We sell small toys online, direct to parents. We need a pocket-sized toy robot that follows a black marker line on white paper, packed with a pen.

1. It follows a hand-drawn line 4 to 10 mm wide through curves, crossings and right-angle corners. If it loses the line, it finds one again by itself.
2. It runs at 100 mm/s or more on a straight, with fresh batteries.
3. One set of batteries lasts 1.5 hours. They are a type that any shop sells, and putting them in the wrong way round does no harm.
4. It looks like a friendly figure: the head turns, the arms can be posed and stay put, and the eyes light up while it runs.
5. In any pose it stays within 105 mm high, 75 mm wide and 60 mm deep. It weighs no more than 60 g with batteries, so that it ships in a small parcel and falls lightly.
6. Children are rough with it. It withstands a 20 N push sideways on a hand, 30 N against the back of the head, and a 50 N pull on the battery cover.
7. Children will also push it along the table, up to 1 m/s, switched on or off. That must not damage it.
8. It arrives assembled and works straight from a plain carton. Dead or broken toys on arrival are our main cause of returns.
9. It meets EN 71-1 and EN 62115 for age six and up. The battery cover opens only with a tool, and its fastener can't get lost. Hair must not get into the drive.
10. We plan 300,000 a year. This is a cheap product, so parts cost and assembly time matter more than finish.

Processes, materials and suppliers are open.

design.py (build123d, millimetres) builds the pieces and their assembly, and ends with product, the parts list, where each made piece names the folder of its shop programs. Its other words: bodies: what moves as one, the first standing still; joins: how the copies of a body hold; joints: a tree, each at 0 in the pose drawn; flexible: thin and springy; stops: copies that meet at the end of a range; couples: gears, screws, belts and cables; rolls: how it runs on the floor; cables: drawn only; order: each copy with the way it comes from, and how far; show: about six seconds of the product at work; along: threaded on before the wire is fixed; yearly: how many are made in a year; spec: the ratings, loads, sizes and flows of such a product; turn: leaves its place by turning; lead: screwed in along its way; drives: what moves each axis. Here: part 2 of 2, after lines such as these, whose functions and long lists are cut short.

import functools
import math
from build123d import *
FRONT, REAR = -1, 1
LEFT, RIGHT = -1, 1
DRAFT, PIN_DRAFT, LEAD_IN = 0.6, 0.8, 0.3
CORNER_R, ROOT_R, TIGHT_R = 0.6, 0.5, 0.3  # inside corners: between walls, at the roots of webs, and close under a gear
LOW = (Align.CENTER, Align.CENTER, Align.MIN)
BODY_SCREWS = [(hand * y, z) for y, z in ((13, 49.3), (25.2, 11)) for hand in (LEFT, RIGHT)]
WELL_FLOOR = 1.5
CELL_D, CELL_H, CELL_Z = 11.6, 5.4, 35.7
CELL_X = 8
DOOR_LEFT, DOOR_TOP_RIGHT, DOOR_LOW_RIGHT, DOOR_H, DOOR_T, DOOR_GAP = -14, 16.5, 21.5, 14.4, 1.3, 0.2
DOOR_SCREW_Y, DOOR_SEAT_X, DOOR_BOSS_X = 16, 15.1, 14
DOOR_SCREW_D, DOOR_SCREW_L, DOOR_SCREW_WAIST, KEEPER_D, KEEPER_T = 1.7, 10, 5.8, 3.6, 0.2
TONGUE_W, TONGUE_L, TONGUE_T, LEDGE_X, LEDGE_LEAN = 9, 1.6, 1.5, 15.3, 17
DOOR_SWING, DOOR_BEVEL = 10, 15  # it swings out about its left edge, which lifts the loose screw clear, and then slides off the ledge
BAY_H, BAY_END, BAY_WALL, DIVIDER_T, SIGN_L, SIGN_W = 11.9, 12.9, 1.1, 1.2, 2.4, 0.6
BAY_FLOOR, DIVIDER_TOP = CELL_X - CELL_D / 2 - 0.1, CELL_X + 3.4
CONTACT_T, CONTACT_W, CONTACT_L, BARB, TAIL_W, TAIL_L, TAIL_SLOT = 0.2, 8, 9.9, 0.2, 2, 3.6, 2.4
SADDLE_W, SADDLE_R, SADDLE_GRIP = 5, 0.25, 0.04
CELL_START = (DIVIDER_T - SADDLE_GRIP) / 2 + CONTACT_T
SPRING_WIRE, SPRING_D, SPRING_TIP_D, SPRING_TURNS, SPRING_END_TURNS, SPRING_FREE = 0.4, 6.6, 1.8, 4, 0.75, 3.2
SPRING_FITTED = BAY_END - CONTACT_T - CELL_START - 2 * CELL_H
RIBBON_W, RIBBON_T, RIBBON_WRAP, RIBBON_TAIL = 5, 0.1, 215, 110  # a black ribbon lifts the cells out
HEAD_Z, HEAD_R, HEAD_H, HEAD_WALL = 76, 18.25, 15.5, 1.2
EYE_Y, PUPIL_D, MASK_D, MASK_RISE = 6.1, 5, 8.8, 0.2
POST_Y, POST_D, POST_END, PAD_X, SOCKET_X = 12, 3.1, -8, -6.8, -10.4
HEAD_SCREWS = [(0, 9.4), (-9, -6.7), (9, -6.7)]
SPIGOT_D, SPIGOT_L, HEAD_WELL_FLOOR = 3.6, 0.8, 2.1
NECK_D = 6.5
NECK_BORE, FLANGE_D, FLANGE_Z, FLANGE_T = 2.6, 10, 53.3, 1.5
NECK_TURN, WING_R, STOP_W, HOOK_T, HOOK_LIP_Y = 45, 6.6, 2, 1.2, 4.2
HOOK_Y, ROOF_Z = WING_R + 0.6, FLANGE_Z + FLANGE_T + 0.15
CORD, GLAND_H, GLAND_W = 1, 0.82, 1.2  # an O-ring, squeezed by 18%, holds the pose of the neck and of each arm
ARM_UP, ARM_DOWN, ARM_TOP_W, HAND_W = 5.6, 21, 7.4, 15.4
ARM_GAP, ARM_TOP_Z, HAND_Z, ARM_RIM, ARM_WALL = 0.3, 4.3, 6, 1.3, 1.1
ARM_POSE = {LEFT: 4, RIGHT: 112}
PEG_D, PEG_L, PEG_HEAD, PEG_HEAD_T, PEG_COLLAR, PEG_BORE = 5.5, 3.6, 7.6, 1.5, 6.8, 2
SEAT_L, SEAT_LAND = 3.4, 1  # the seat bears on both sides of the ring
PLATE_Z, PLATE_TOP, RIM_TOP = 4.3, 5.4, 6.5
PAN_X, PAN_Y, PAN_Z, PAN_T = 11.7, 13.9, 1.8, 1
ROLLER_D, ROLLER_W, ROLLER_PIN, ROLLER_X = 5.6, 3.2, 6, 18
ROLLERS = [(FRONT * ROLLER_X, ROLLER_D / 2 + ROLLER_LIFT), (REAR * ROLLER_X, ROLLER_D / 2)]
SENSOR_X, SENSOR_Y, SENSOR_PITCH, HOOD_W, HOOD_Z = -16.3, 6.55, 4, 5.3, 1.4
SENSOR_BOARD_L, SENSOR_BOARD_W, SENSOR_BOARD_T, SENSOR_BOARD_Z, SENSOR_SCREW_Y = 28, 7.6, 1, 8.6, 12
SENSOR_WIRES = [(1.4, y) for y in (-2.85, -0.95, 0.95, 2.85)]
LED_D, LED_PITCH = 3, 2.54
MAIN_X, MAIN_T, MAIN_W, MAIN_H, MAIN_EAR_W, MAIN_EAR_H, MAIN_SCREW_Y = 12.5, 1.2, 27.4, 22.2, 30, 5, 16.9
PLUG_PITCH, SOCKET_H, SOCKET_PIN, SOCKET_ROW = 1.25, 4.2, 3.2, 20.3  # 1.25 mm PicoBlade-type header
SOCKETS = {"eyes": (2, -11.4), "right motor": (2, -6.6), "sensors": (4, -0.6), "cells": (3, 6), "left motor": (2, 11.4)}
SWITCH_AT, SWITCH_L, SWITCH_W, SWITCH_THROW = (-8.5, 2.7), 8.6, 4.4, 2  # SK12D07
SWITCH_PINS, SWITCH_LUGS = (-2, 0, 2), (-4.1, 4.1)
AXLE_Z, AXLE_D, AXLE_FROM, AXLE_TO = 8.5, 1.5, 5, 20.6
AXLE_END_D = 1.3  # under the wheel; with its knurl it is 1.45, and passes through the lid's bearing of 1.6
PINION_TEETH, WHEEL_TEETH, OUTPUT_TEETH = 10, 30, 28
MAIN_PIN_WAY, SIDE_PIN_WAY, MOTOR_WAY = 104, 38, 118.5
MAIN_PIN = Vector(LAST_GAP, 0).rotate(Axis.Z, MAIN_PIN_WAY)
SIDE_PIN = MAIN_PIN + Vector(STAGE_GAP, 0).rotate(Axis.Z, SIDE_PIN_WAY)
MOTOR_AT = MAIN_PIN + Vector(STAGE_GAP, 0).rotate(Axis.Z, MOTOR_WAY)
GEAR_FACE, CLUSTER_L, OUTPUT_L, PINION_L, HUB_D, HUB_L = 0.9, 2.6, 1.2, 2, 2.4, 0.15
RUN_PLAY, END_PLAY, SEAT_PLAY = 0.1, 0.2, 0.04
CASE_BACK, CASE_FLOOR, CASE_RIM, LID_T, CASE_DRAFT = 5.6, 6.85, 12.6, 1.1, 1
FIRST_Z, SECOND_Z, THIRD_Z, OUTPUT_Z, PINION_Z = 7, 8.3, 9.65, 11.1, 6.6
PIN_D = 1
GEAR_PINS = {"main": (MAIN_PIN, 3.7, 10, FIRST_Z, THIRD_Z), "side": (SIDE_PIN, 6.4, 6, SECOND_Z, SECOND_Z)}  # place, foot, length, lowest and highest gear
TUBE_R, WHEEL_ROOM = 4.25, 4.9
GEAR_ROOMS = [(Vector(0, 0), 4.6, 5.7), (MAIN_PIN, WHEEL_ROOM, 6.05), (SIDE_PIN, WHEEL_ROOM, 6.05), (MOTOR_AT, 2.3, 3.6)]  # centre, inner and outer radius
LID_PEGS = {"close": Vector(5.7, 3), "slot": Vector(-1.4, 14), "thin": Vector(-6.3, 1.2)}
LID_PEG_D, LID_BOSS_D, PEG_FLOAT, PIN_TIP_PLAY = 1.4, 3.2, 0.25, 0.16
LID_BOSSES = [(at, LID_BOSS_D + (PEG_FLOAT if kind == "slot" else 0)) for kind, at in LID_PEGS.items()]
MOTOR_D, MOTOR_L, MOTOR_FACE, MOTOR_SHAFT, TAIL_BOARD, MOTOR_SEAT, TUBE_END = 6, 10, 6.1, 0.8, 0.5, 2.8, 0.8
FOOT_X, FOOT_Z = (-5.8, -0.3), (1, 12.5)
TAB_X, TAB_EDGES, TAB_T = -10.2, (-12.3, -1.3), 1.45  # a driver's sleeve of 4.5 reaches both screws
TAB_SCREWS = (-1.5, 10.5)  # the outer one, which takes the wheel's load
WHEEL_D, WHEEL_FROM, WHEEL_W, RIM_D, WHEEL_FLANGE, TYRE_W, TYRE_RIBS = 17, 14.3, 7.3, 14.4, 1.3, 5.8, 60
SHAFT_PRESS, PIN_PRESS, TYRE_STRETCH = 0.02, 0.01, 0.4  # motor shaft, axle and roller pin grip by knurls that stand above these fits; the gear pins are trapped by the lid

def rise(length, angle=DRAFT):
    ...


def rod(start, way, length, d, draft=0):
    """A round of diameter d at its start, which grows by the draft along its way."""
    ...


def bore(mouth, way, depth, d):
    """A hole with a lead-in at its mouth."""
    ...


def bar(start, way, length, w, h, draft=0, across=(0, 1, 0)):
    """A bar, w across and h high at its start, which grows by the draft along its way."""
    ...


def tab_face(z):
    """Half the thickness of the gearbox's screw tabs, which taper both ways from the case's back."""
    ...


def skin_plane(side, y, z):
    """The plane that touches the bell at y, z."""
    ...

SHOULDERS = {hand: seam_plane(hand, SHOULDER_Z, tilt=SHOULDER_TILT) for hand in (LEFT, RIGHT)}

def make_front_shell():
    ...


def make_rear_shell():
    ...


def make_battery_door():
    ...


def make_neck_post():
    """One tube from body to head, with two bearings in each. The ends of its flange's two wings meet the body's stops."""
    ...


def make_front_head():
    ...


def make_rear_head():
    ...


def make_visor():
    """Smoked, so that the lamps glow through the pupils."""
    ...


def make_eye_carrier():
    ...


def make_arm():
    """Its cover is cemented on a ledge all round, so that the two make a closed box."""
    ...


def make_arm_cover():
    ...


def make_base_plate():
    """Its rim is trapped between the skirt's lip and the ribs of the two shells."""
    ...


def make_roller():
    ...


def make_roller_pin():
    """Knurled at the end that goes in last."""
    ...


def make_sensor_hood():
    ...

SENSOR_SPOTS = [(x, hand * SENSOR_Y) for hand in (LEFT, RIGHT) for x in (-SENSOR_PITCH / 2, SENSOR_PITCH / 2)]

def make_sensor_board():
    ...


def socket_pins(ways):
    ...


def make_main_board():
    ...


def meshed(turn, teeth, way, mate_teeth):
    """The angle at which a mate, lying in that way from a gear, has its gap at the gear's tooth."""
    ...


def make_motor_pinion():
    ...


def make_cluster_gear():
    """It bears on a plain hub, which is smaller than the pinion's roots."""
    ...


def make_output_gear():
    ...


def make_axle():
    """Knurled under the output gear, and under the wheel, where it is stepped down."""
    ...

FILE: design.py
def make_gearbox_case():
    """Gears, pins and the axle's holes are greased before the lid goes on."""
    up, down, across = (0, 0, 1), (0, 0, -1), (1, 0, 0)
    deep, foot_x, foot_w, foot_y = CASE_RIM - CASE_BACK, sum(FOOT_X) / 2, FOOT_X[1] - FOOT_X[0], PAN_Z + 0.85 - AXLE_Z
    with BuildPart() as case:
        add([rod((at.X, at.Y, CASE_BACK), up, deep, 2 * outer, -CASE_DRAFT) for at, _, outer in GEAR_ROOMS])
        add([rod((at.X, at.Y, CASE_BACK), up, deep, d + 0.25, -CASE_DRAFT) for at, d in LID_BOSSES])
        # the foot that stands in the base plate's window
        add(bar((foot_x, foot_y, CASE_BACK), up, FOOT_Z[1] - CASE_BACK, foot_w, 1.5, -CASE_DRAFT, across))
        add(bar((foot_x, foot_y, CASE_BACK), down, CASE_BACK - FOOT_Z[0], foot_w, 1.5, -CASE_DRAFT, across))
        add(bar((foot_x, foot_y / 2, CASE_BACK), up, CASE_FLOOR - CASE_BACK, foot_w, -foot_y, 0, across))
        # motor tube, bosses of axle and main pin, screw tabs and the webs between them
        add(rod((MOTOR_AT.X, MOTOR_AT.Y, CASE_BACK), down, CASE_BACK - TUBE_END, 2 * TUBE_R, -CASE_DRAFT))
        add(rod((MOTOR_AT.X, MOTOR_AT.Y, CASE_BACK), up, CASE_FLOOR - CASE_BACK + 0.3, 2 * TUBE_R, -CASE_DRAFT))
        add(rod((0, 0, CASE_BACK), down, CASE_BACK - AXLE_FROM, 3.4))
        add(rod((MAIN_PIN.X, MAIN_PIN.Y, CASE_BACK), down, CASE_BACK - GEAR_PINS["main"][1] + 0.7, 4, -CASE_DRAFT))
        for z, way in zip(TAB_SCREWS, (down, up)):
            add(bar((sum(TAB_EDGES) / 2, 0, CASE_BACK), way, abs(z - CASE_BACK) + 1.8, TAB_EDGES[1] - TAB_EDGES[0], TAB_T, -CASE_DRAFT, across))
        add([bar((MOTOR_AT.X, MOTOR_AT.Y / 2, CASE_BACK), down, CASE_BACK - TAB_SCREWS[0] + 0.5, 1.3, MOTOR_AT.Y, -CASE_DRAFT, across),
             bar((MOTOR_AT.X, foot_y / 2, CASE_BACK), down, CASE_BACK - FOOT_Z[0] - 0.5, 1.3, -foot_y, -CASE_DRAFT, across)])
        # the corners in which webs, tab and foot meet each other and the back
        on_back = case.edges().filter_by(GeomType.LINE).filter_by_position(Axis.Z, CASE_BACK - 0.01, CASE_BACK + 0.01)
        roots = on_back.filter_by_position(Axis.X, MOTOR_AT.X - 0.7, FOOT_X[1] - 1).filter_by_position(Axis.Y, foot_y, MOTOR_AT.Y)
        fillet([*case.edges(Select.NEW).filter_by(GeomType.LINE), *roots], ROOT_R)
        with BuildSketch(Plane.XZ):
            with Locations((TAB_X, TAB_SCREWS[0] - 2), (TAB_X, TAB_SCREWS[1] + 2)):
                SlotCenterToCenter(4, 1.8, rotation=90)
        extrude(amount=1, both=True, mode=Mode.SUBTRACT)
        # gear room, with a thrust boss round the seat of each pin; the side one is relieved for the first wheel
        for at, inner, _ in GEAR_ROOMS:
            room = rod((at.X, at.Y, CASE_FLOOR), up, deep, 2 * inner - 0.1, CASE_DRAFT)
            add(room.fillet(TIGHT_R if at in (MAIN_PIN, MOTOR_AT) else CORNER_R, room.edges().group_by(Axis.Z)[0]), mode=Mode.SUBTRACT)
        add(rod((MAIN_PIN.X, MAIN_PIN.Y, CASE_FLOOR), up, FIRST_Z - CASE_FLOOR - 0.05, 2.8))
        add(rod((SIDE_PIN.X, SIDE_PIN.Y, CASE_FLOOR), up, SECOND_Z - CASE_FLOOR - 0.05, 3.4) - rod((MAIN_PIN.X, MAIN_PIN.Y, CASE_FLOOR), up, 2, 2 * WHEEL_ROOM))
        add([bore((at.X, at.Y, low - 0.05), down, low - 0.05 - foot, PIN_D - PIN_PRESS) for at, foot, _, low, _ in GEAR_PINS.values()], mode=Mode.SUBTRACT)
        add(bore((0, 0, CASE_FLOOR), down, 3, AXLE_D + RUN_PLAY), mode=Mode.SUBTRACT)
        # seats of the lid's pegs; the slot points to the close one
        close, slot, thin = LID_PEGS.values()
        with BuildSketch(Plane.XY.offset(CASE_RIM)):
            with Locations(close, thin):
                Circle((LID_PEG_D + SEAT_PLAY) / 2)
            SlotCenterPoint(slot, slot + (close - slot).normalized() * PEG_FLOAT / 2, LID_PEG_D + SEAT_PLAY)
        extrude(amount=-3, mode=Mode.SUBTRACT)
        # the motor's seat, with a lead-in behind it
        add(rod((MOTOR_AT.X, MOTOR_AT.Y, MOTOR_FACE - 1), up, 2, 4.4), mode=Mode.SUBTRACT)
        add(rod((MOTOR_AT.X, MOTOR_AT.Y, MOTOR_FACE), down, MOTOR_SEAT, MOTOR_D + SEAT_PLAY), mode=Mode.SUBTRACT)
        add(rod((MOTOR_AT.X, MOTOR_AT.Y, MOTOR_FACE - MOTOR_SEAT), down, 0.3, MOTOR_D + SEAT_PLAY, 25), mode=Mode.SUBTRACT)
        add(rod((MOTOR_AT.X, MOTOR_AT.Y, MOTOR_FACE - MOTOR_SEAT - 0.3), down, 7, MOTOR_D + SEAT_PLAY + 2 * rise(0.3, 25), CASE_DRAFT), mode=Mode.SUBTRACT)
        # three ribs steady its tail
        for way in (Vector(0, 1).rotate(Axis.Z, 120 * k) for k in range(3)):
            at = MOTOR_AT + way * ((MOTOR_D + SEAT_PLAY) / 2 + 0.3)
            add(bar((at.X, at.Y, MOTOR_FACE - MOTOR_SEAT), down, MOTOR_FACE - MOTOR_SEAT - TUBE_END - 0.6, 0.6, 0.9, 0, way))
    return case.part


def make_gearbox_lid():
    up, down = (0, 0, 1), (0, 0, -1)
    with BuildPart() as lid:
        with BuildSketch(Plane.XY.offset(CASE_RIM)):
            for at, _, outer in GEAR_ROOMS:
                with Locations(at):
                    Circle(outer - rise(CASE_RIM - CASE_BACK, CASE_DRAFT))
            for at, d in LID_BOSSES:
                with Locations(at):
                    Circle(d / 2)
        extrude(amount=LID_T)
        add([rod((at.X, at.Y, CASE_RIM), down, 2.7, LID_PEG_D - (PEG_FLOAT if kind == "thin" else 0)) for kind, at in LID_PEGS.items()])
        chamfer(lid.edges().group_by(Axis.Z)[0], 0.3)
        # the axle's bearing
        thrust = OUTPUT_Z + OUTPUT_L + RUN_PLAY
        add([rod((0, 0, CASE_RIM), down, CASE_RIM - thrust, 3.2), rod((0, 0, CASE_RIM), up, WHEEL_FROM - CASE_RIM - RUN_PLAY, 3.4)])
        add(bore((0, 0, thrust), up, 3, AXLE_D + RUN_PLAY), mode=Mode.SUBTRACT)
        # blind seats, whose lead-ins find the tips of the gear pins, and which keep the pins in
        add(rod((MAIN_PIN.X, MAIN_PIN.Y, CASE_RIM), up, WHEEL_FROM - CASE_RIM + 0.05, 2.6))
        for at, foot, length, _, high in GEAR_PINS.values():
            face = high + CLUSTER_L + END_PLAY
            add(rod((at.X, at.Y, CASE_RIM), down, CASE_RIM - face, 2.9))
            add(bore((at.X, at.Y, face), up, foot + length + 0.15 - face, PIN_D + PIN_TIP_PLAY), mode=Mode.SUBTRACT)
    return lid.part


def make_wheel():
    z0, z1, r, hole = WHEEL_FROM, WHEEL_FROM + WHEEL_W, RIM_D / 2, (AXLE_END_D - SHAFT_PRESS) / 2
    web, back = z0 + 3.2, z0 + 0.3
    with BuildPart() as wheel:
        with BuildSketch(Plane.XZ) as profile:
            Polygon((0, z1), (0, AXLE_TO), (hole, AXLE_TO), (hole, z0 + LEAD_IN), (hole + LEAD_IN, z0), (1.8, z0), (1.9, web), (r - 1.2, web), (r - 1.1, back),
                    (WHEEL_D / 2 - 0.6, back), (WHEEL_D / 2 - 0.6, z0 + WHEEL_FLANGE), (r, z0 + WHEEL_FLANGE), (r - rise(TYRE_W), z1 - 0.4), (r - 0.35, z1),
                    (r - 1.1, z1), (r - 1.2, web + 1.1), (1.9, web + 1.1), (1.8, z1), align=None)
            fillet(profile.vertices().filter_by_position(Axis.Y, web - 0.1, web + 1.2), CORNER_R)
        revolve(axis=Axis.Z)
    return wheel.part


def make_tyre():
    with BuildPart() as tyre:
        with BuildSketch(Plane.XY.offset(WHEEL_FROM + WHEEL_FLANGE)):
            Circle(WHEEL_D / 2)
            with PolarLocations(WHEEL_D / 2 + 0.1, TYRE_RIBS, start_angle=180 / TYRE_RIBS):
                Circle(0.27, mode=Mode.SUBTRACT)
            Circle((RIM_D - TYRE_STRETCH) / 2, mode=Mode.SUBTRACT)
        extrude(amount=TYRE_W)
    return tyre.part


# ---------------------------------------------------------------- cell contacts: x up from the bay's floor, z toward the cell

def contact_outline():
    """The end contact's plate, with its solder tail and a barb on each edge."""
    half = CONTACT_W / 2
    edge = [(-TAIL_L, TAIL_W / 2), (0, TAIL_W / 2), (0, half - 0.3), (2.6, half + BARB), (3, half + BARB), (3.1, half - 0.2), (CONTACT_L - 0.6, half - 0.2), (CONTACT_L, half - 0.8)]
    return [(x, -y) for x, y in edge] + edge[::-1]


def strip(start, heading, steps, t):
    """The section of a bent strip whose left face starts at start. steps: a length, a bend to the left with its inner radius, a length and so on."""
    at, way = Vector(start), Vector(1, 0).rotate(Axis.Z, heading)
    pair = lambda: (at, at + way.rotate(Axis.Z, -90) * t)
    edges = [Edge.make_line(*pair())]
    for k, step in enumerate(steps):
        before = pair()
        if k % 2:
            angle, r = step
            hub = at + way.rotate(Axis.Z, 90) * (r if angle > 0 else -r - t)
            swing = lambda p, a: (p - hub).rotate(Axis.Z, a) + hub
            edges += [Edge.make_three_point_arc(p, swing(p, angle / 2), swing(p, angle)) for p in before]
            at, way = swing(at, angle), way.rotate(Axis.Z, angle)
        elif step:
            at += way * step
            edges += [Edge.make_line(p, q) for p, q in zip(before, pair())]
    return Face(Wire.combine(edges + [Edge.make_line(*pair())])[0])


def make_end_contact():
    """The plate that carries the spring of the minus end."""
    with BuildPart() as contact:
        with BuildSketch():
            Polygon(*contact_outline(), align=None)
            with Locations((1 - TAIL_L, 0)):
                Circle(0.45, mode=Mode.SUBTRACT)
        extrude(amount=CONTACT_T)
    return contact.part


SADDLE_LEG = DIVIDER_TOP - BAY_FLOOR - SADDLE_R + 0.1
SADDLE_BACK = DIVIDER_T - SADDLE_GRIP - 2 * SADDLE_R


def barbed_tail():
    """One edge of the middle contact's tail, which bites into its slot."""
    return [(-TAIL_L, TAIL_W / 2), (-1.7, TAIL_W / 2), (-0.7, TAIL_SLOT / 2 + BARB), (-0.4, TAIL_SLOT / 2 + BARB), (-0.4, TAIL_W / 2), (0, TAIL_W / 2)]


def make_middle_contact():
    """A saddle over the divider, flat against the cans of both pairs, with its tail through the floor."""
    with BuildPart() as contact:
        with BuildSketch(Plane.XZ):
            add(strip((0, CONTACT_T), 0, [SADDLE_LEG, (90, SADDLE_R), SADDLE_BACK, (90, SADDLE_R), SADDLE_LEG - 0.3], CONTACT_T))
        extrude(amount=SADDLE_W / 2, both=True)
        with BuildSketch():
            Polygon(*[(x, -y) for x, y in barbed_tail()], *barbed_tail()[::-1], align=None)
            with Locations((1 - TAIL_L, 0)):
                Circle(0.45, mode=Mode.SUBTRACT)
        extrude(amount=CONTACT_T)
    return contact.part


# ---------------------------------------------------------------- bought parts

def make_screw(d, length, washer=0, waist=0):
    """Cross-recessed pan-head tapping screw. A captive one has a waist of that length under its head."""
    r, high = 0.95 * d, 0.83 * d
    with BuildPart() as screw:
        with BuildSketch(Plane.XZ):
            Polygon((0, -length), (0.1 * d, -length), (d / 2, 0.8 * d - length), (d / 2, 0), (r, 0), (r, 0.48 * d), (0.86 * d, 0.68 * d), (0.65 * d, high), (0, high), align=None)
        revolve(axis=Axis.Z)
        if washer:
            Cylinder(washer / 2, 0.4, align=LOW)
        if waist:
            add(rod((0, 0, 0), (0, 0, -1), waist, 2 * d) - rod((0, 0, 0), (0, 0, -1), waist, 0.7 * d), mode=Mode.SUBTRACT)
        add([bar((0, 0, high), (0, 0, -1), 0.4 * d, 1.1 * d, 0.3 * d, -12, across) for across in ((1, 0, 0), (0, 1, 0))], mode=Mode.SUBTRACT)
    return screw.part


def make_keeper():
    """Push-on washer. Its three fingers spring over the door screw's thread, and lie loose on its waist."""
    with BuildPart() as keeper:
        with BuildSketch():
            Circle(KEEPER_D / 2)
            Circle(0.65, mode=Mode.SUBTRACT)
            with PolarLocations(0.8, 3):
                Rectangle(0.9, 0.3, mode=Mode.SUBTRACT)
        extrude(amount=KEEPER_T)
    return keeper.part


def make_contact_spring():
    """At its fitted length. Its first and last turns lie flat, and each turn nests in the one before."""
    steps, active, points = 12 * SPRING_TURNS, SPRING_TURNS - 2 * SPRING_END_TURNS, []
    for turns in (k / 12 for k in range(steps + 1)):
        r = (SPRING_D + (SPRING_TIP_D - SPRING_D) * turns / SPRING_TURNS) / 2
        z = SPRING_WIRE / 2 + (SPRING_FITTED - SPRING_WIRE) * min(max((turns - SPRING_END_TURNS) / active, 0), 1)
        points.append(Vector(r, 0, z).rotate(Axis.Z, 360 * turns))
    with BuildPart() as spring:
        with BuildLine():
            path = Spline(*points)
        with BuildSketch(Plane(path @ 0, z_dir=path % 0)):
            Circle(SPRING_WIRE / 2)
        sweep(is_frenet=True)
    return spring.part


def make_gear_pin(length):
    with BuildPart() as pin:
        Cylinder(PIN_D / 2, length, align=LOW)
        chamfer(pin.edges().filter_by(GeomType.CIRCLE), 0.1)
    return pin.part


def make_ring(bore):
    with BuildPart() as ring:
        Torus((bore + CORD) / 2, CORD / 2)
    return ring.part


def make_ribbon():
    """About the cells' axis: one end is glued to the bay's floor. The other lies over the cells and is folded back; pulled straight it stands 13 out of the bay."""
    r = CELL_D / 2
    with BuildPart() as ribbon:
        with BuildSketch(Plane.XZ):
            add(strip((-r, r - CORNER_R), -90, [r - CORNER_R, (RIBBON_WRAP, r), 1, (-180, RIBBON_T / 2), 1, (-RIBBON_TAIL, r + 2 * RIBBON_T)], RIBBON_T))
        extrude(amount=RIBBON_W / 2, both=True)
    return ribbon.part


def make_cell():
    """Its minus cap is at z = 0."""
    with BuildPart() as cell:
        with Locations((0, 0, 0.4)):
            Cylinder(CELL_D / 2, CELL_H - 0.4, align=LOW)
        fillet(cell.edges().filter_by(GeomType.CIRCLE), 0.4)
        Cylinder(4.3, 0.4, align=LOW)
    return cell.part


def make_lamp(legs):
    """3 mm leaded lamp or phototransistor, its flange on z = 0."""
    with BuildPart() as lamp:
        Cylinder(LED_D / 2, 5.15, align=LOW)
        fillet(lamp.edges().group_by(Axis.Z)[-1], 1.45)
        Cylinder(1.9, 1, align=LOW)
        with Locations((-LED_PITCH / 2, 0, -legs), (LED_PITCH / 2, 0, -legs)):
            Box(0.5, 0.5, legs, align=LOW)
    return lamp.part


MOTOR_TAIL = MOTOR_FACE - MOTOR_L - TAIL_BOARD
MOTOR_PADS, MOTOR_SOLDER = [(-1.3, 1.6), (1.3, 1.6)], 0.6


def make_motor():
    """Can and terminal board of the 0610 coreless motor, with the solder that holds its two wires."""
    with BuildPart() as motor:
        with Locations((0, 0, MOTOR_FACE - MOTOR_L)):
            Cylinder(MOTOR_D / 2, MOTOR_L, align=LOW)
        chamfer(motor.edges().group_by(Axis.Z)[-1], 0.2)
        with Locations((0, 0, MOTOR_TAIL)):
            Cylinder(MOTOR_D / 2 + 0.15, TAIL_BOARD, align=LOW)
        with Locations(*[(x, y, MOTOR_TAIL - MOTOR_SOLDER) for x, y in MOTOR_PADS]):
            Cylinder(0.7, MOTOR_SOLDER, align=LOW)
        add(rod((0, 0, MOTOR_FACE), (0, 0, -1), MOTOR_L - 0.9, MOTOR_SHAFT + 0.04), mode=Mode.SUBTRACT)
    return motor.part


def make_motor_shaft():
    with BuildPart() as shaft:
        with Locations((0, 0, MOTOR_FACE - MOTOR_L + 1)):
            Cylinder(MOTOR_SHAFT / 2, MOTOR_L - 1 + PINION_Z + PINION_L - MOTOR_FACE, align=LOW)
    return shaft.part


def make_switch():
    """Right-angle slide switch, standing on z = 0 with its knob toward -y."""
    with BuildPart() as switch:
        Box(SWITCH_L, SWITCH_W, SWITCH_W, align=LOW)
        with Locations((0, -0.4, SWITCH_W / 2)):
            Box(4 + SWITCH_THROW, 2.1, 3.1, mode=Mode.SUBTRACT)
        with Locations((0, -SWITCH_W / 2, SWITCH_W / 2)):
            Box(2.1 + SWITCH_THROW, 2, 2.1, mode=Mode.SUBTRACT)
        with Locations(*[(x, 0, -MAIN_T - 0.6) for x in SWITCH_PINS]):
            Box(0.6, 0.3, MAIN_T + 0.6, align=LOW)
        with Locations(*[(x, 0, -MAIN_T - 0.6) for x in SWITCH_LUGS]):
            Box(0.4, 1.1, MAIN_T + 0.6, align=LOW)
    return switch.part


def make_switch_slider():
    with BuildPart() as slider:
        with Locations((0, -0.4, SWITCH_W / 2)):
            Box(4, 2, 3)
            Box(2, SWITCH_W / 2 + 3, 2, align=(Align.CENTER, Align.MAX, Align.CENTER))
    return slider.part


def make_socket(ways):
    """Shrouded header on z = 0; a slot in its wall keys the plug."""
    w = (ways - 1) * PLUG_PITCH + 3
    with BuildPart() as socket:
        Box(w, 3.2, SOCKET_H, align=LOW)
        with Locations((0, 0, 1)):
            Box(w - 1, 2.3, SOCKET_H, align=LOW, mode=Mode.SUBTRACT)
        with Locations((0, 1.4, 2)):
            Box(w - 2.6, 1, SOCKET_H, align=LOW, mode=Mode.SUBTRACT)
        with Locations(*[(x, 0, 0) for x in socket_pins(ways)]):
            Box(0.32, 0.32, 1, align=LOW, mode=Mode.SUBTRACT)
    return socket.part


def make_socket_pin():
    with BuildPart() as pin:
        with Locations((0, 0, -MAIN_T - 0.7)):
            Box(0.32, 0.32, MAIN_T + 0.7 + SOCKET_PIN, align=LOW)
    return pin.part


def make_plug(ways):
    w = (ways - 1) * PLUG_PITCH + 2.02
    with BuildPart() as plug:
        with Locations((0, 0, 1)):
            Box(w, 2.32, SOCKET_H, align=LOW)
        with Locations((0, 1.2, 2.2)):
            Box(w - 1.8, 0.7, SOCKET_H - 1.2, align=LOW)
        with Locations(*[(x, 0, 1) for x in socket_pins(ways)]):
            Box(0.32, 0.32, SOCKET_PIN - 1, align=LOW, mode=Mode.SUBTRACT)
        with Locations(*[(x, 0, SOCKET_PIN) for x in socket_pins(ways)]):
            Box(0.9, 1.1, SOCKET_H, align=LOW, mode=Mode.SUBTRACT)
    return plug.part


# ---------------------------------------------------------------- places

HANDS = {LEFT: "left", RIGHT: "right"}
HEAD = Pos(0, 0, HEAD_Z)
DRIVES = {hand: Rot(0, 0, 90 + 90 * hand) * Pos(0, 0, AXLE_Z) * Location(Plane.XZ) for hand in HANDS}
ARMS = {hand: Location(SHOULDERS[hand]) * Rot(0, 0, ARM_POSE[hand]) for hand in HANDS}
MAIN = Pos(MAIN_X, 0, PLATE_TOP) * Location(Plane.YZ)
SENSORS = Pos(SENSOR_X, 0, SENSOR_BOARD_Z)
SWITCH = MAIN * Pos(*SWITCH_AT, MAIN_T)
SOCKET_PLACES = {lead: MAIN * Pos(x, SOCKET_ROW) * Rot(0, 180, 0) for lead, (_, x) in SOCKETS.items()}
PAIR_LEADS = ("left motor", "right motor", "eyes")
PIN_PLACES = {lead: [SOCKET_PLACES[lead] * Pos(-x, 0, 0) for x in socket_pins(ways)] for lead, (ways, _) in SOCKETS.items()}
LAMPS = {hand: HEAD * Location(Plane((SOCKET_X + 1, hand * EYE_Y, 0), x_dir=(0, 0, 1), z_dir=(-1, 0, 0))) for hand in HANDS}
END_CONTACTS = {hand: Location(Plane((BAY_FLOOR, hand * BAY_END, CELL_Z), x_dir=(1, 0, 0), z_dir=(0, -hand, 0))) for hand in HANDS}
MIDDLE_CONTACT = Location(Plane((BAY_FLOOR, CELL_START, CELL_Z), x_dir=(1, 0, 0), z_dir=(0, -1, 0)))
FROM_REAR, FACE_DOWN = Rot(0, 90, 0), Rot(180, 0, 90)
THIRD_TURN = meshed(0, OUTPUT_TEETH, MAIN_PIN_WAY, PINION_TEETH)
SECOND_TURN = meshed(THIRD_TURN, WHEEL_TEETH, SIDE_PIN_WAY, PINION_TEETH)
FIRST_TURN = meshed(SECOND_TURN, WHEEL_TEETH, SIDE_PIN_WAY + 180, PINION_TEETH)
PINION_TURN = meshed(FIRST_TURN, WHEEL_TEETH, MOTOR_WAY, PINION_TEETH)
CLUSTERS = {"first": (MAIN_PIN, FIRST_Z, FIRST_TURN), "second": (SIDE_PIN, SECOND_Z, SECOND_TURN), "third": (MAIN_PIN, THIRD_Z, THIRD_TURN)}


def spot(place, x=0, y=0, z=0):
    return tuple((place * Pos(x, y, z)).position)


def wire(d, colour, start, end, *points):
    """A wire that leaves its first point in the way start and reaches its last in the way end. Above the neck's flange it turns with the head."""
    ways = [start, *[(Vector(b) - Vector(p)).normalized() + (Vector(p) - Vector(a)).normalized() for a, p, b in zip(points, points[1:], points[2:])], end]
    through = [["head" if p[2] > FLANGE_Z else "body", list(p), list(Vector(way).normalized())] for p, way in zip(points, ways)]
    return {"d": d, "finish": colour if colour == "tin" else colour + " plastic", "through": through}

def wiring():
    up, ahead, back = (0, 0, 1), (-1, 0, 0), (1, 0, 0)
    plug = lambda lead, k: [spot(PIN_PLACES[lead][k], z=z) for z in (SOCKET_H + 1, SOCKET_PIN)]
    leg = lambda hand, k: spot(LAMPS[hand], (k - 0.5) * LED_PITCH, 0, -4)
    wires = []
    # sensor board to the four-way plug: lamps, left sensor, minus, right sensor
    for k, colour in enumerate(("red", "orange", "black", "yellow")):
        start, (end, crimp) = spot(SENSORS, *SENSOR_WIRES[k], SENSOR_BOARD_T), plug("sensors", k)
        wires.append(wire(0.8, colour, up, back, start, (start[0] + 0.6, start[1], 18), (-7, end[1], end[2]), (1, end[1], end[2]), end, crimp))
    # cell contacts to the three-way plug: left minus, common plus, right minus; their loop lets the chassis stand 20 out of the shell
    tails = [spot(place, -TAIL_L, 0, CONTACT_T / 2) for place in (END_CONTACTS[LEFT], MIDDLE_CONTACT, END_CONTACTS[RIGHT])]
    loops = [[(-9, 1, 31), (-13, -6, 33.5), (-9, -12, 35.5)], [(-10, 5.5, 30.5), (-14.5, 3, 35), (-9, 1, 38.5)], [(-9, 8, 30), (-13, 10, 34), (-8, 12.5, 38)]]
    for k, colour in enumerate(("yellow", "red", "black")):
        end, crimp = plug("cells", k)
        wires.append(wire(0.8, colour, ahead, back, tails[k], *loops[k][::-1], (-3, end[1], 29.2), (3, end[1], end[2] + 0.3), end, crimp))
    for k, colour in enumerate(("red", "black")):
        # both drives are wired alike; as they face opposite ways, the board feeds their sockets the opposite way round
        for hand, name in HANDS.items():
            x, y = MOTOR_PADS[k]
            start, (end, crimp) = spot(DRIVES[hand], MOTOR_AT.X + x, MOTOR_AT.Y + y, MOTOR_TAIL - MOTOR_SOLDER / 2), plug(name + " motor", k)
            loop = ([(start[0] - 0.5, 7.5, 26.6 - k), (start[0] + 2, 12.6 - k, 27.2 - 1.6 * k)] if hand == LEFT else
                    [(start[0] - 3, start[1] + 0.5 + 0.6 * k, 26.9 - k), (-4 + k, -4.6 - 0.2 * k, 27.5 - k), (-7 + k, -7.8, 27.2 - k), (-3, -10.8 + 0.8 * k, 26.6 - k)])
            wires.append(wire(0.5, colour, up, back, start, (start[0], start[1], 23.2), *loop, (3.5, end[1], end[2]), end, crimp))
        # from one lamp down through the neck, in a loop like that of the cells; the bare legs go on to the other lamp.
        # The pair is glued into the top of the post, so that it twists in the body and not at the lamps' legs
        start, (end, crimp), y = leg(2 * k - 1, k), plug("eyes", 1 - k), k - 0.5
        wires.append(wire(0.8, colour, back, back, start, (-0.5, 8 * y, start[2] - 1), (0, 2 * y, 70), (0, y, 66), (0, y, 57), (0, y, 48), (-5, y - 2, 43.5), (-14 + 1.6 * y, y - 5, 39),
                          (-16.5 + 1.6 * y, -9 - y, 32), (-10, end[1], 27.5), (0, end[1], end[2]), end, crimp))
        wires.append(wire(0.5, "tin", back, ahead, leg(LEFT, k), (-2.2, 0, start[2] + 3 * y), leg(RIGHT, k)))
    return wires


if __name__ == "__main__":
    arm, arm_cover, roller, hood, cell = make_arm(), make_arm_cover(), make_roller(), make_sensor_hood(), make_cell()
    case, lid, motor, shaft, pinion = make_gearbox_case(), make_gearbox_lid(), make_motor(), make_motor_shaft(), make_motor_pinion()
    cluster, output, axle, wheel, tyre = make_cluster_gear(), make_output_gear(), make_axle(), make_wheel(), make_tyre()
    roller_pin, contact, spring, eye_lamp, sensor_lamp = make_roller_pin(), make_end_contact(), make_contact_spring(), make_lamp(4), make_lamp(1.6)
    main_pin, side_pin = (Pos(at.X, at.Y, foot) * make_gear_pin(length) for at, foot, length, _, _ in GEAR_PINS.values())
    body_screw, head_screw, gearbox_screw, socket_pin = make_screw(2, 6), make_screw(1.7, 6), make_screw(1.7, 5), make_socket_pin()
    visor_screw, sensor_screw, washer_screw = make_screw(1.4, 5), make_screw(1.4, 4), make_screw(1.7, 4.5, washer=5.5)
    shoulder_ring, ribbon, pair_socket, pair_plug = make_ring(PEG_D), make_ribbon(), make_socket(2), make_plug(2)
    assembly = Compound(children=[
        Location() * make_front_shell(),  # Front shell-1
        Location() * make_rear_shell(),  # Rear shell-1
        *[Pos(WELL_FLOOR, y, z) * FROM_REAR * body_screw for y, z in BODY_SCREWS],  # Body screw
        Location() * make_battery_door(),  # Battery door-1
        Pos(DOOR_SEAT_X, DOOR_SCREW_Y, CELL_Z) * FROM_REAR * make_screw(DOOR_SCREW_D, DOOR_SCREW_L, waist=DOOR_SCREW_WAIST),  # Door screw-1
        Pos(DOOR_BOSS_X - KEEPER_T - 0.1, DOOR_SCREW_Y, CELL_Z) * FROM_REAR * make_keeper(),  # Door screw washer-1
        *[Pos(CELL_X, hand * (CELL_START + k * CELL_H), CELL_Z) * Rot(90 * hand, 0, 0) * cell for hand in HANDS for k in (1, 2)],  # Cell
        *[Pos(CELL_X, hand * (CELL_START + CELL_H), CELL_Z) * ribbon for hand in HANDS],  # Cell ribbon
        *[place * contact for place in END_CONTACTS.values()],  # End contact
        *[place * Pos(CELL_X - BAY_FLOOR, 0, CONTACT_T) * spring for place in END_CONTACTS.values()],  # Contact spring
        MIDDLE_CONTACT * make_middle_contact(),  # Middle contact-1
        HEAD * make_front_head(),  # Front head shell-1
        HEAD * make_rear_head(),  # Rear head shell-1
        *[HEAD * Pos(HEAD_WELL_FLOOR, y, z) * FROM_REAR * head_screw for y, z in HEAD_SCREWS],  # Head screw
        HEAD * make_neck_post(),  # Neck post-1
        Pos(0, 0, ROOF_Z + GLAND_W / 2) * make_ring(NECK_D),  # Neck ring-1
        HEAD * make_visor(),  # Visor-1
        HEAD * make_eye_carrier(),  # Eye carrier-1
        *[HEAD * Pos(PAD_X, hand * POST_Y, 0) * FROM_REAR * visor_screw for hand in HANDS],  # Visor screw
        *[place * eye_lamp for place in LAMPS.values()],  # Eye LED
        *[place * arm for place in ARMS.values()],  # Arm
        *[place * arm_cover for place in ARMS.values()],  # Arm cover
        *[place * Pos(0, 0, SEAT_LAND + GLAND_W / 2 - SEAT_L) * shoulder_ring for place in ARMS.values()],  # Shoulder ring
        Location() * make_base_plate(),  # Base plate-1
        *[Pos(x, 0, z) * Rot(90, 0, 0) * roller for x, z in ROLLERS],  # Roller
        *[Pos(x, ROLLER_PIN / 2, z) * Rot(90, 0, 0) * roller_pin for x, z in ROLLERS],  # Roller pin
        *[Pos(SENSOR_X, hand * SENSOR_Y, 0) * hood for hand in HANDS],  # Sensor hood
        SENSORS * make_sensor_board(),  # Sensor board-1
        *[SENSORS * Pos(*at) * FACE_DOWN * sensor_lamp for at in SENSOR_SPOTS[0::2]],  # Infrared LED
        *[SENSORS * Pos(*at) * FACE_DOWN * sensor_lamp for at in SENSOR_SPOTS[1::2]],  # Phototransistor
        *[SENSORS * Pos(0, hand * SENSOR_SCREW_Y, SENSOR_BOARD_T) * sensor_screw for hand in HANDS],  # Sensor screw
        MAIN * make_main_board(),  # Main board-1
        *[Pos(MAIN_X + MAIN_T / 2, hand * MAIN_SCREW_Y, PLATE_TOP + MAIN_EAR_H) * washer_screw for hand in HANDS],  # Board screw
        SWITCH * make_switch(),  # Switch-1
        SWITCH * Pos(SWITCH_THROW / 2, 0, 0) * make_switch_slider(),  # Switch slider-1
        SOCKET_PLACES["sensors"] * make_socket(4),  # Sensor socket-1
        *[place * socket_pin for place in PIN_PLACES["sensors"]],  # Sensor socket pin
        SOCKET_PLACES["sensors"] * make_plug(4),  # Sensor plug-1
        SOCKET_PLACES["cells"] * make_socket(3),  # Battery socket-1
        *[place * socket_pin for place in PIN_PLACES["cells"]],  # Battery socket pin
        SOCKET_PLACES["cells"] * make_plug(3),  # Battery plug-1
        *[SOCKET_PLACES[lead] * pair_socket for lead in PAIR_LEADS],  # Two-way socket
        *[place * socket_pin for lead in PAIR_LEADS for place in PIN_PLACES[lead]],  # Two-way socket pin
        *[SOCKET_PLACES[lead] * pair_plug for lead in PAIR_LEADS],  # Two-way plug
        *[drive * case for drive in DRIVES.values()],  # Gearbox case
        *[drive * lid for drive in DRIVES.values()],  # Gearbox lid
        *[drive * Pos(TAB_X, tab_face(z), z) * Rot(-90, 0, 0) * gearbox_screw for drive in DRIVES.values() for z in TAB_SCREWS],  # Gearbox screw
        *[drive * Pos(MOTOR_AT) * motor for drive in DRIVES.values()],  # Motor
        *[drive * Pos(MOTOR_AT) * shaft for drive in DRIVES.values()],  # Motor rotor
        *[drive * Pos(MOTOR_AT.X, MOTOR_AT.Y, PINION_Z) * Rot(0, 0, PINION_TURN) * pinion for drive in DRIVES.values()],  # Motor pinion
        *[drive * main_pin for drive in DRIVES.values()],  # Gear pin
        *[drive * side_pin for drive in DRIVES.values()],  # Short gear pin
        *[drive * Pos(at.X, at.Y, z) * Rot(0, 0, turn) * cluster for drive in DRIVES.values() for at, z, turn in CLUSTERS.values()],  # Cluster gear
        *[drive * Pos(0, 0, OUTPUT_Z) * output for drive in DRIVES.values()],  # Output gear
        *[drive * axle for drive in DRIVES.values()],  # Axle
        *[drive * wheel for drive in DRIVES.values()],  # Wheel
        *[drive * tyre for drive in DRIVES.values()],  # Tyre
    ])

BLUE, BLACK, WHITE = "#6cc6f8 plastic", "#141416 plastic", "#f2f0e8 plastic"
made = lambda folder, material, finish: {"folder": folder, "material": material, "finish": finish}
bought = lambda name, material, finish, grams: {"bought": name, "material": material, "finish": finish, "grams": grams}
screw = lambda size: {"bought": "TAPPING " + size, "finish": "nickel"}
put = lambda copies, way, travel: {"put": copies.split(", "), "from": list(way), "travel": travel}
every = lambda name, count: ", ".join(f"{name}-{k + 1}" for k in range(count))
UP, DOWN, AHEAD, BEHIND, ACROSS = (0, 0, 1), (0, 0, -1), (-1, 0, 0), (1, 0, 0), [0, -1, 0]
MOTOR = "coreless DC motor 0610, 3 V 0.1 W, 30 ohm, 15000 rpm, knurled shaft"
HEADER, PLUG = "header 1.25 mm, {} ways, 1 A", "crimp plug 1.25 mm, {} ways, 1 A"
HEADERS = [("Sensor", 1, 4), ("Battery", 1, 3), *[("Two-way", n, 2) for n in (1, 2, 3)]]  # name, copy, ways
pins = lambda name, n, ways: [f"{name} socket pin-{ways * (n - 1) + k + 1}" for k in range(ways)]
SLIDE_SWITCH = "slide switch SK12D07, 0.5 A 50 V"

bodies = {"body": ["Rear shell-1"],
          "head": ["Front head shell-1", "Rear head shell-1", "Neck post-1", "Neck ring-1", "Visor-1", "Eye carrier-1", *", ".join([every("Head screw", 3), every("Visor screw", 2), every("Eye LED", 2)]).split(", ")],
          "front roller": ["Roller-1"], "rear roller": ["Roller-2"], "slider": ["Switch slider-1"]}
joints = [{"name": "neck", "type": "hinge", "on": "body", "moves": "head", "at": [0, 0, FLANGE_Z + 2], "axis": list(UP), "range": [-NECK_TURN, NECK_TURN], "holds_by": ["Neck ring-1", "Rear shell-1"]},
          {"name": "switch", "type": "slide", "on": "body", "moves": "slider", "at": spot(SWITCH, 0, 0, SWITCH_W / 2), "axis": ACROSS, "range": [0, SWITCH_THROW], "holds_by": ["Switch slider-1", "Switch-1"]},
          *[{"name": name, "type": "hinge", "on": "body", "moves": name, "at": [x, 0, z], "axis": ACROSS} for name, (x, z) in zip(("front roller", "rear roller"), ROLLERS)]]
joins = [["Switch-1", "Main board-1", "solder"],
         *[[f"{name} socket-{n}", f"{name} plug-{n}", "press"] for name, n, _ in HEADERS],  # held by their contacts and the housing's friction lock
         *[[pin, "Main board-1", "solder"] for header in HEADERS for pin in pins(*header)]]
couples, drives, groups = [], [], []
for n, (hand, name) in enumerate(HANDS.items(), 1):
    out, inward, first = (0, hand, 0), (0, -hand, 0), 3 * n - 2
    train = [(f"{name} motor", f"Motor pinion-{n}", MOTOR_AT, PINION_Z), *[(f"{name} {stage} gear", f"Cluster gear-{first + k}", at, z) for k, (stage, (at, z, _)) in enumerate(CLUSTERS.items())],
             (f"{name} wheel", f"Output gear-{n}", Vector(0, 0), OUTPUT_Z)]
    for body, gear, at, z in train:
        bodies[body] = [gear]
        joints.append({"name": body, "type": "hinge", "on": "body", "moves": body, "at": spot(DRIVES[hand], at.X, at.Y, z + 0.5), "axis": ACROSS})
    for fast, slow, teeth in reversed(list(zip(train, train[1:], (WHEEL_TEETH,) * 3 + (OUTPUT_TEETH,)))):
        couples.append({"follows": fast[0], "drive": slow[0], "ratio": -teeth / PINION_TEETH, "between": [fast[1], slow[1]]})
    bodies[f"{name} motor"] += [f"Motor rotor-{n}"]
    bodies[f"{name} wheel"] += [f"Axle-{n}", f"Wheel-{n}", f"Tyre-{n}"]
    bodies[f"{name} arm"] = [f"Arm-{n}", f"Arm cover-{n}", f"Shoulder ring-{n}"]
    joints.append({"name": f"{name} shoulder", "type": "hinge", "on": "body", "moves": f"{name} arm", "at": tuple(SHOULDERS[hand].origin), "axis": tuple(SHOULDERS[hand].z_dir * hand),
                   "holds_by": [f"Shoulder ring-{n}", "Front shell-1"]})
    # 1.9 mN m/A x 75.6 x 0.65: 25 mA rated, 65 mA with both stalled on new cells; running on 2.5 V and 15 mA, 10300 rpm at the motor give 120 mm/s
    drives.append({"joint": f"{name} wheel", "by": [f"Motor-{n}", f"Motor rotor-{n}"], "rated": 0.0023, "peak": 0.006, "speed": 815})
    joins += [[f"{a}-{n}", f"{b}-{n}", "press"] for a, b in (("Motor pinion", "Motor rotor"), ("Output gear", "Axle"), ("Wheel", "Axle"),
                                                           ("Gear pin", "Gearbox case"), ("Short gear pin", "Gearbox case"))]
    joins += [[f"Contact spring-{n}", f"End contact-{n}", "solder"], [f"End contact-{n}", "Rear shell-1", "press"]]
    joins += [[f"Tyre-{n}", f"Wheel-{n}", "press"]]  # stretched over the rim
    joins += [[f"{a}-{n}", f"{b}-{n}", "glue"] for a, b in (("Motor", "Gearbox case"), ("Gearbox lid", "Gearbox case"), ("Arm cover", "Arm"))]
    joins += [[f"{a}-{n}", b, how] for a, b, how in (("Roller pin", "Base plate-1", "press"), ("Eye LED", "Eye carrier-1", "glue"), ("Cell ribbon", "Rear shell-1", "glue"),
                                                     ("Infrared LED", "Sensor board-1", "solder"), ("Phototransistor", "Sensor board-1", "solder"))]
    groups += [{"group": f"{name} motor", "steps": [{"put": [f"Motor-{n}", f"Motor rotor-{n}"]}, put(f"Motor pinion-{n}", out, 5)]},
               {"group": f"{name} axle", "steps": [{"put": [f"Axle-{n}"]}, put(f"Output gear-{n}", inward, 10)]},
               {"group": f"{name} wheel", "steps": [{"put": [f"Wheel-{n}"]}, put(f"Tyre-{n}", out, 10)]},
               {"group": f"{name} drive", "steps": [{"put": [f"Gearbox case-{n}"]}, put(f"@{name} motor", inward, 15), put(f"Gear pin-{n}, Short gear pin-{n}", out, 12),
                                                    *[put(f"Cluster gear-{first + k}", out, 10) for k in range(3)], put(f"@{name} axle", out, 12), put(f"Gearbox lid-{n}", out, 14), put(f"@{name} wheel", out, 10)]},
               {"group": f"{name} contact", "steps": [{"put": [f"End contact-{n}"]}, put(f"Contact spring-{n}", inward, 5)]},
               {"group": f"{name} arm", "steps": [{"put": [f"Arm-{n}"]}, put(f"Arm cover-{n}", -SHOULDERS[hand].z_dir, 10), put(f"Shoulder ring-{n}", -SHOULDERS[hand].z_dir, 6)]}]

product = {
    "name": "Line-following toy robot",
    "yearly": 300000,
    "pieces": {
        "Front shell": made("front_shell", "ABS", BLUE),
        "Rear shell": made("rear_shell", "ABS", BLUE),
        "Battery door": made("battery_door", "ABS", BLUE),
        "Front head shell": made("front_head", "ABS", BLUE),
        "Rear head shell": made("rear_head", "ABS", BLUE),
        "Neck post": made("neck_post", "ABS", BLUE),
        "Visor": made("visor", "PC", "#101014 smoked translucent plastic"),
        "Eye carrier": made("eye_carrier", "ABS", BLACK),
        "Arm": made("arm", "ABS", BLUE),
        "Arm cover": made("arm_cover", "ABS", BLUE),
        "Base plate": made("base_plate", "ABS", BLUE),
        "Roller": made("roller", "acetal (POM)", BLACK),
        "Roller pin": made("roller_pin", "cold-heading steel C10C", "nickel"),
        "Sensor hood": made("sensor_hood", "ABS", BLACK),
        "Gearbox case": made("gearbox_case", "ABS", BLACK),
        "Gearbox lid": made("gearbox_lid", "ABS", BLACK),
        "Motor pinion": made("motor_pinion", "acetal (POM)", WHITE),
        "Cluster gear": made("cluster_gear", "acetal (POM)", WHITE),
        "Output gear": made("output_gear", "acetal (POM)", WHITE),
        "Axle": made("axle", "cold-heading steel C10C", "nickel"),
        "Wheel": made("wheel", "ABS", BLACK),
        "Tyre": made("tyre", "rubber NR", "black rubber"),
        "End contact": made("end_contact", "brass C260", "nickel"),
        "Middle contact": {**made("middle_contact", "brass C260", "nickel"), "flexible": True},
        "Sensor board": made("sensor_board", "FR4", "#1f8a4c plastic"),
        "Main board": made("main_board", "FR4", "#c9a45a plastic"),
        "Motor": bought(MOTOR, "steel", "nickel", 1.2),
        "Motor rotor": bought(MOTOR, "steel", "steel", 0.05),
        "Cell": bought("alkaline button cell AG13 (LR44) 1.5 V 110 mAh", "steel", "nickel", 1.9),
        "Eye LED": bought("blue LED 3 mm, 2.7 V 2 mA", "epoxy", "clear", 0.1),
        "Infrared LED": bought("infrared LED 3 mm, 940 nm, 60 degree beam, 1.2 V 6 mA", "epoxy", "clear", 0.1),
        "Phototransistor": bought("phototransistor 3 mm, SFH309FA-4, 1 to 2 mA", "epoxy", BLACK, 0.1),
        "Switch": bought(SLIDE_SWITCH, "steel", "nickel", 0.3),
        "Switch slider": bought(SLIDE_SWITCH, "acetal (POM)", BLACK, 0.05),
        "Sensor socket": bought(HEADER.format(4), "PA6", WHITE, 0.08),
        "Sensor socket pin": bought(HEADER.format(4), "brass", "tin", 0.005),
        "Sensor plug": bought(PLUG.format(4), "PA6", WHITE, 0.06),
        "Battery socket": bought(HEADER.format(3), "PA6", WHITE, 0.06),
        "Battery socket pin": bought(HEADER.format(3), "brass", "tin", 0.005),
        "Battery plug": bought(PLUG.format(3), "PA6", WHITE, 0.05),
        "Two-way socket": bought(HEADER.format(2), "PA6", WHITE, 0.05),
        "Two-way socket pin": bought(HEADER.format(2), "brass", "tin", 0.005),
        "Two-way plug": bought(PLUG.format(2), "PA6", WHITE, 0.04),
        "Contact spring": {**bought(f"conical battery spring, nickel-plated wire {SPRING_WIRE}, {SPRING_D + SPRING_WIRE:g} across, free length {SPRING_FREE}", "spring steel", "nickel", 0.05), "flexible": True},
        "Cell ribbon": {**bought("woven polyester ribbon 5 x 0.1", "fabric", "black fabric", 0.02), "flexible": True},
        "Neck ring": {"bought": "ORING 6.5x1", "material": "rubber NBR"},
        "Shoulder ring": {"bought": "ORING 5.5x1", "material": "rubber NBR"},
        "Gear pin": {"bought": "ISO2338 1x10"},
        "Short gear pin": {"bought": "ISO2338 1x6"},
        "Body screw": screw("2x6"),
        "Head screw": screw("1.7x6"),
        "Door screw": {**bought("captive tapping screw 1.7 x 10", "steel", "nickel", 0.17),
                       "threads": [{"male": True, "d": DOOR_SCREW_D, "pitch": -0.765, "from": [0, 0, -DOOR_SCREW_WAIST], "to": [0, 0, -DOOR_SCREW_L]}]},
        "Door screw washer": {**bought("push-on retaining washer for a captive screw 1.7", "spring steel", "nickel", 0.01), "flexible": True},
        "Gearbox screw": screw("1.7x5"),
        "Visor screw": screw("1.4x5"),
        "Sensor screw": screw("1.4x4"),
        "Board screw": {**bought("washer-head tapping screw 1.7 x 4.5", "steel", "nickel", 0.18), "threads": [{"male": True, "d": 1.7, "pitch": -0.765, "from": [0, 0, 0], "to": [0, 0, -4.5]}]},
    },
    "bodies": bodies,
    "joins": joins,
    "joints": joints,
    "stops": [{"joint": "neck", "at": end, "between": ["Neck post-1", "Front shell-1"]} for end in (-NECK_TURN, NECK_TURN)],
    "couples": couples,
    "drives": drives,
    "rolls": {"along": list(AHEAD), "wheels": [["left wheel", "Tyre-1"], ["right wheel", "Tyre-2"], ["rear roller", "Roller-2"]]},
    # Motor rail: 3 V from two pairs of AG13 cells, by three wires and the three-way plug (J2). Each pair has its own Schottky diode (D3, D4),
    # so that none can charge the other or run backward; their common plus goes through the slide switch, which cuts the drives and all else.
    # New cells give 2.8 V behind 6 ohm: 40 mA running, 0.14 A with both motors stalled, 0.5 A at most into a short. There is no brake, encoder or fan.
    # Left and right motor: 15 mA running; low-side transistors Q1 and Q2 (AO3400A), each by a red and a black wire and a two-way plug (J3, J4).
    # Their flywheel diodes D1 and D2 are 5.1 V Zeners, which keep both rails under 6 V when the toy is pushed along by hand.
    # Logic rail: 3.3 V and 7 mA from the step-up converter U2, which holds down to 0.9 V; tired cells (2.3 V behind 10 ohm) dip to 1.2 V as both motors start.
    # Left and right line sensor: two analogue inputs of the controller U1, which also pulses their lamps through Q3, by four wires and the four-way plug (J1).
    # Eyes: 4 mA from the logic rail through R5 and a two-way plug (J5), by two wires up the neck to both lamps.
    "cables": wiring(),
    # Each lead is soldered on while its end lies open: to sensor board and motors on the bench, to the lamps before the head is shut, to the contacts' tails in the empty shell.
    # The O-rings are stretched over flange and peg heads, and the ribbons' ends are laid over the cells last
    "order": [
        *groups,
        {"group": "sensor board", "steps": [{"put": ["Sensor board-1"]}, put(every("Infrared LED", 2), DOWN, 6), put(every("Phototransistor", 2), DOWN, 6)]},
        {"group": "main board", "steps": [{"put": ["Main board-1"]}, put("Switch-1, Switch slider-1", BEHIND, 6),
                                          *[put(", ".join([f"{name} socket-{n}", *pins(name, n, ways)]), AHEAD, 6) for name, n, ways in HEADERS]]},
        {"group": "chassis", "steps": [
            {"put": ["Base plate-1"]}, put(every("Roller", 2), DOWN, 10), put(every("Roller pin", 2), (0, 1, 0), 30), put(every("Sensor hood", 2), UP, 12),
            put("@left drive", UP, 20), put("@right drive", UP, 30), put(every("Gearbox screw", 4), UP, 25), put("@sensor board", UP, 25), put(every("Sensor screw", 2), UP, 20),
            put("@main board", UP, 30), put(every("Board screw", 2), UP, 30), put("Sensor plug-1, " + every("Two-way plug", 2), AHEAD, 25)]},
        {"group": "eyes", "steps": [{"put": ["Eye carrier-1"]}, put(every("Eye LED", 2), BEHIND, 12)]},
        {"group": "neck", "steps": [{"put": ["Neck post-1"]}, put("Neck ring-1", UP, 15)]},
        {"group": "head", "steps": [
            {"put": ["Front head shell-1"]}, put("Visor-1", AHEAD, 15), put("@eyes", BEHIND, 20), put(every("Visor screw", 2), BEHIND, 15),
            put("@neck", BEHIND, 15), put("Rear head shell-1", BEHIND, 15), put(every("Head screw", 3), BEHIND, 25)]},
        {"put": ["Rear shell-1"]},
        put("@left contact", BEHIND, 25),
        put("@right contact", BEHIND, 25),
        put("Middle contact-1", BEHIND, 25),
        put(every("Cell ribbon", 2), BEHIND, 25),
        put("@head", AHEAD, 25),
        # cells and eyes are plugged in while the chassis is held in front of the shell, with its sockets in the open
        {"group": "wired chassis", "steps": [{"put": ["@chassis"]}, put("Battery plug-1, Two-way plug-3", AHEAD, 25)]},
        put("@wired chassis", AHEAD, 30),
        put("@left arm", AHEAD, 15),
        put("@right arm", AHEAD, 15),
        put("Front shell-1", AHEAD, 30),
        put(every("Body screw", 4), BEHIND, 30),
        put("Cell-2, Cell-4", BEHIND, 25),
        put("Cell-1, Cell-3", BEHIND, 25),
        put("Door screw washer-1", BEHIND, 15),
        {"put": ["Battery door-1"], "turn": {"at": [skin_plane(REAR, DOOR_LEFT, CELL_Z - DOOR_H / 2).origin.X, DOOR_LEFT, CELL_Z], "axis": list(UP), "angle": -DOOR_SWING},
         "path": [[0.5, TONGUE_L, 0], [20, 0, 0]]},
        {**put("Door screw-1", BEHIND, 15), "lead": 0.765, "at": [DOOR_SEAT_X, DOOR_SCREW_Y, CELL_Z]},
    ],
    "show": [{"move": {"neck": 40, "left shoulder": 120, "right shoulder": -110}, "seconds": 1.2}, {"move": {"neck": -25}, "seconds": 0.8},
             {"move": {"switch": SWITCH_THROW}, "seconds": 0.3}, {"light": True, "seconds": 0.4}, {"move": {"roll": 330}, "seconds": 3.3, "steady": True}],
    # Loads, all brief: a pull on the door beside its hook, and a child's finger sideways on a hand and against the head.
    "spec": {"size": [50, 62, 92], "grams": 48, "volts": 3, "watts": 0.2, "run_hours": 1.5,
             "loads": [{"on": "Battery door-1", "newtons": 50, "way": list(BEHIND), "at": [CELL_X + CELL_D / 2 + 0.4, DOOR_LEFT + 5, CELL_Z]},
                       {"on": "Arm-1", "newtons": 20, "way": tuple(SHOULDERS[LEFT].z_dir), "at": spot(ARMS[LEFT], 0, 1 - ARM_DOWN, ARM_GAP)},
                       {"on": "Rear head shell-1", "newtons": 30, "way": list(AHEAD), "at": [HEAD_R, 0, HEAD_Z]}]},
}
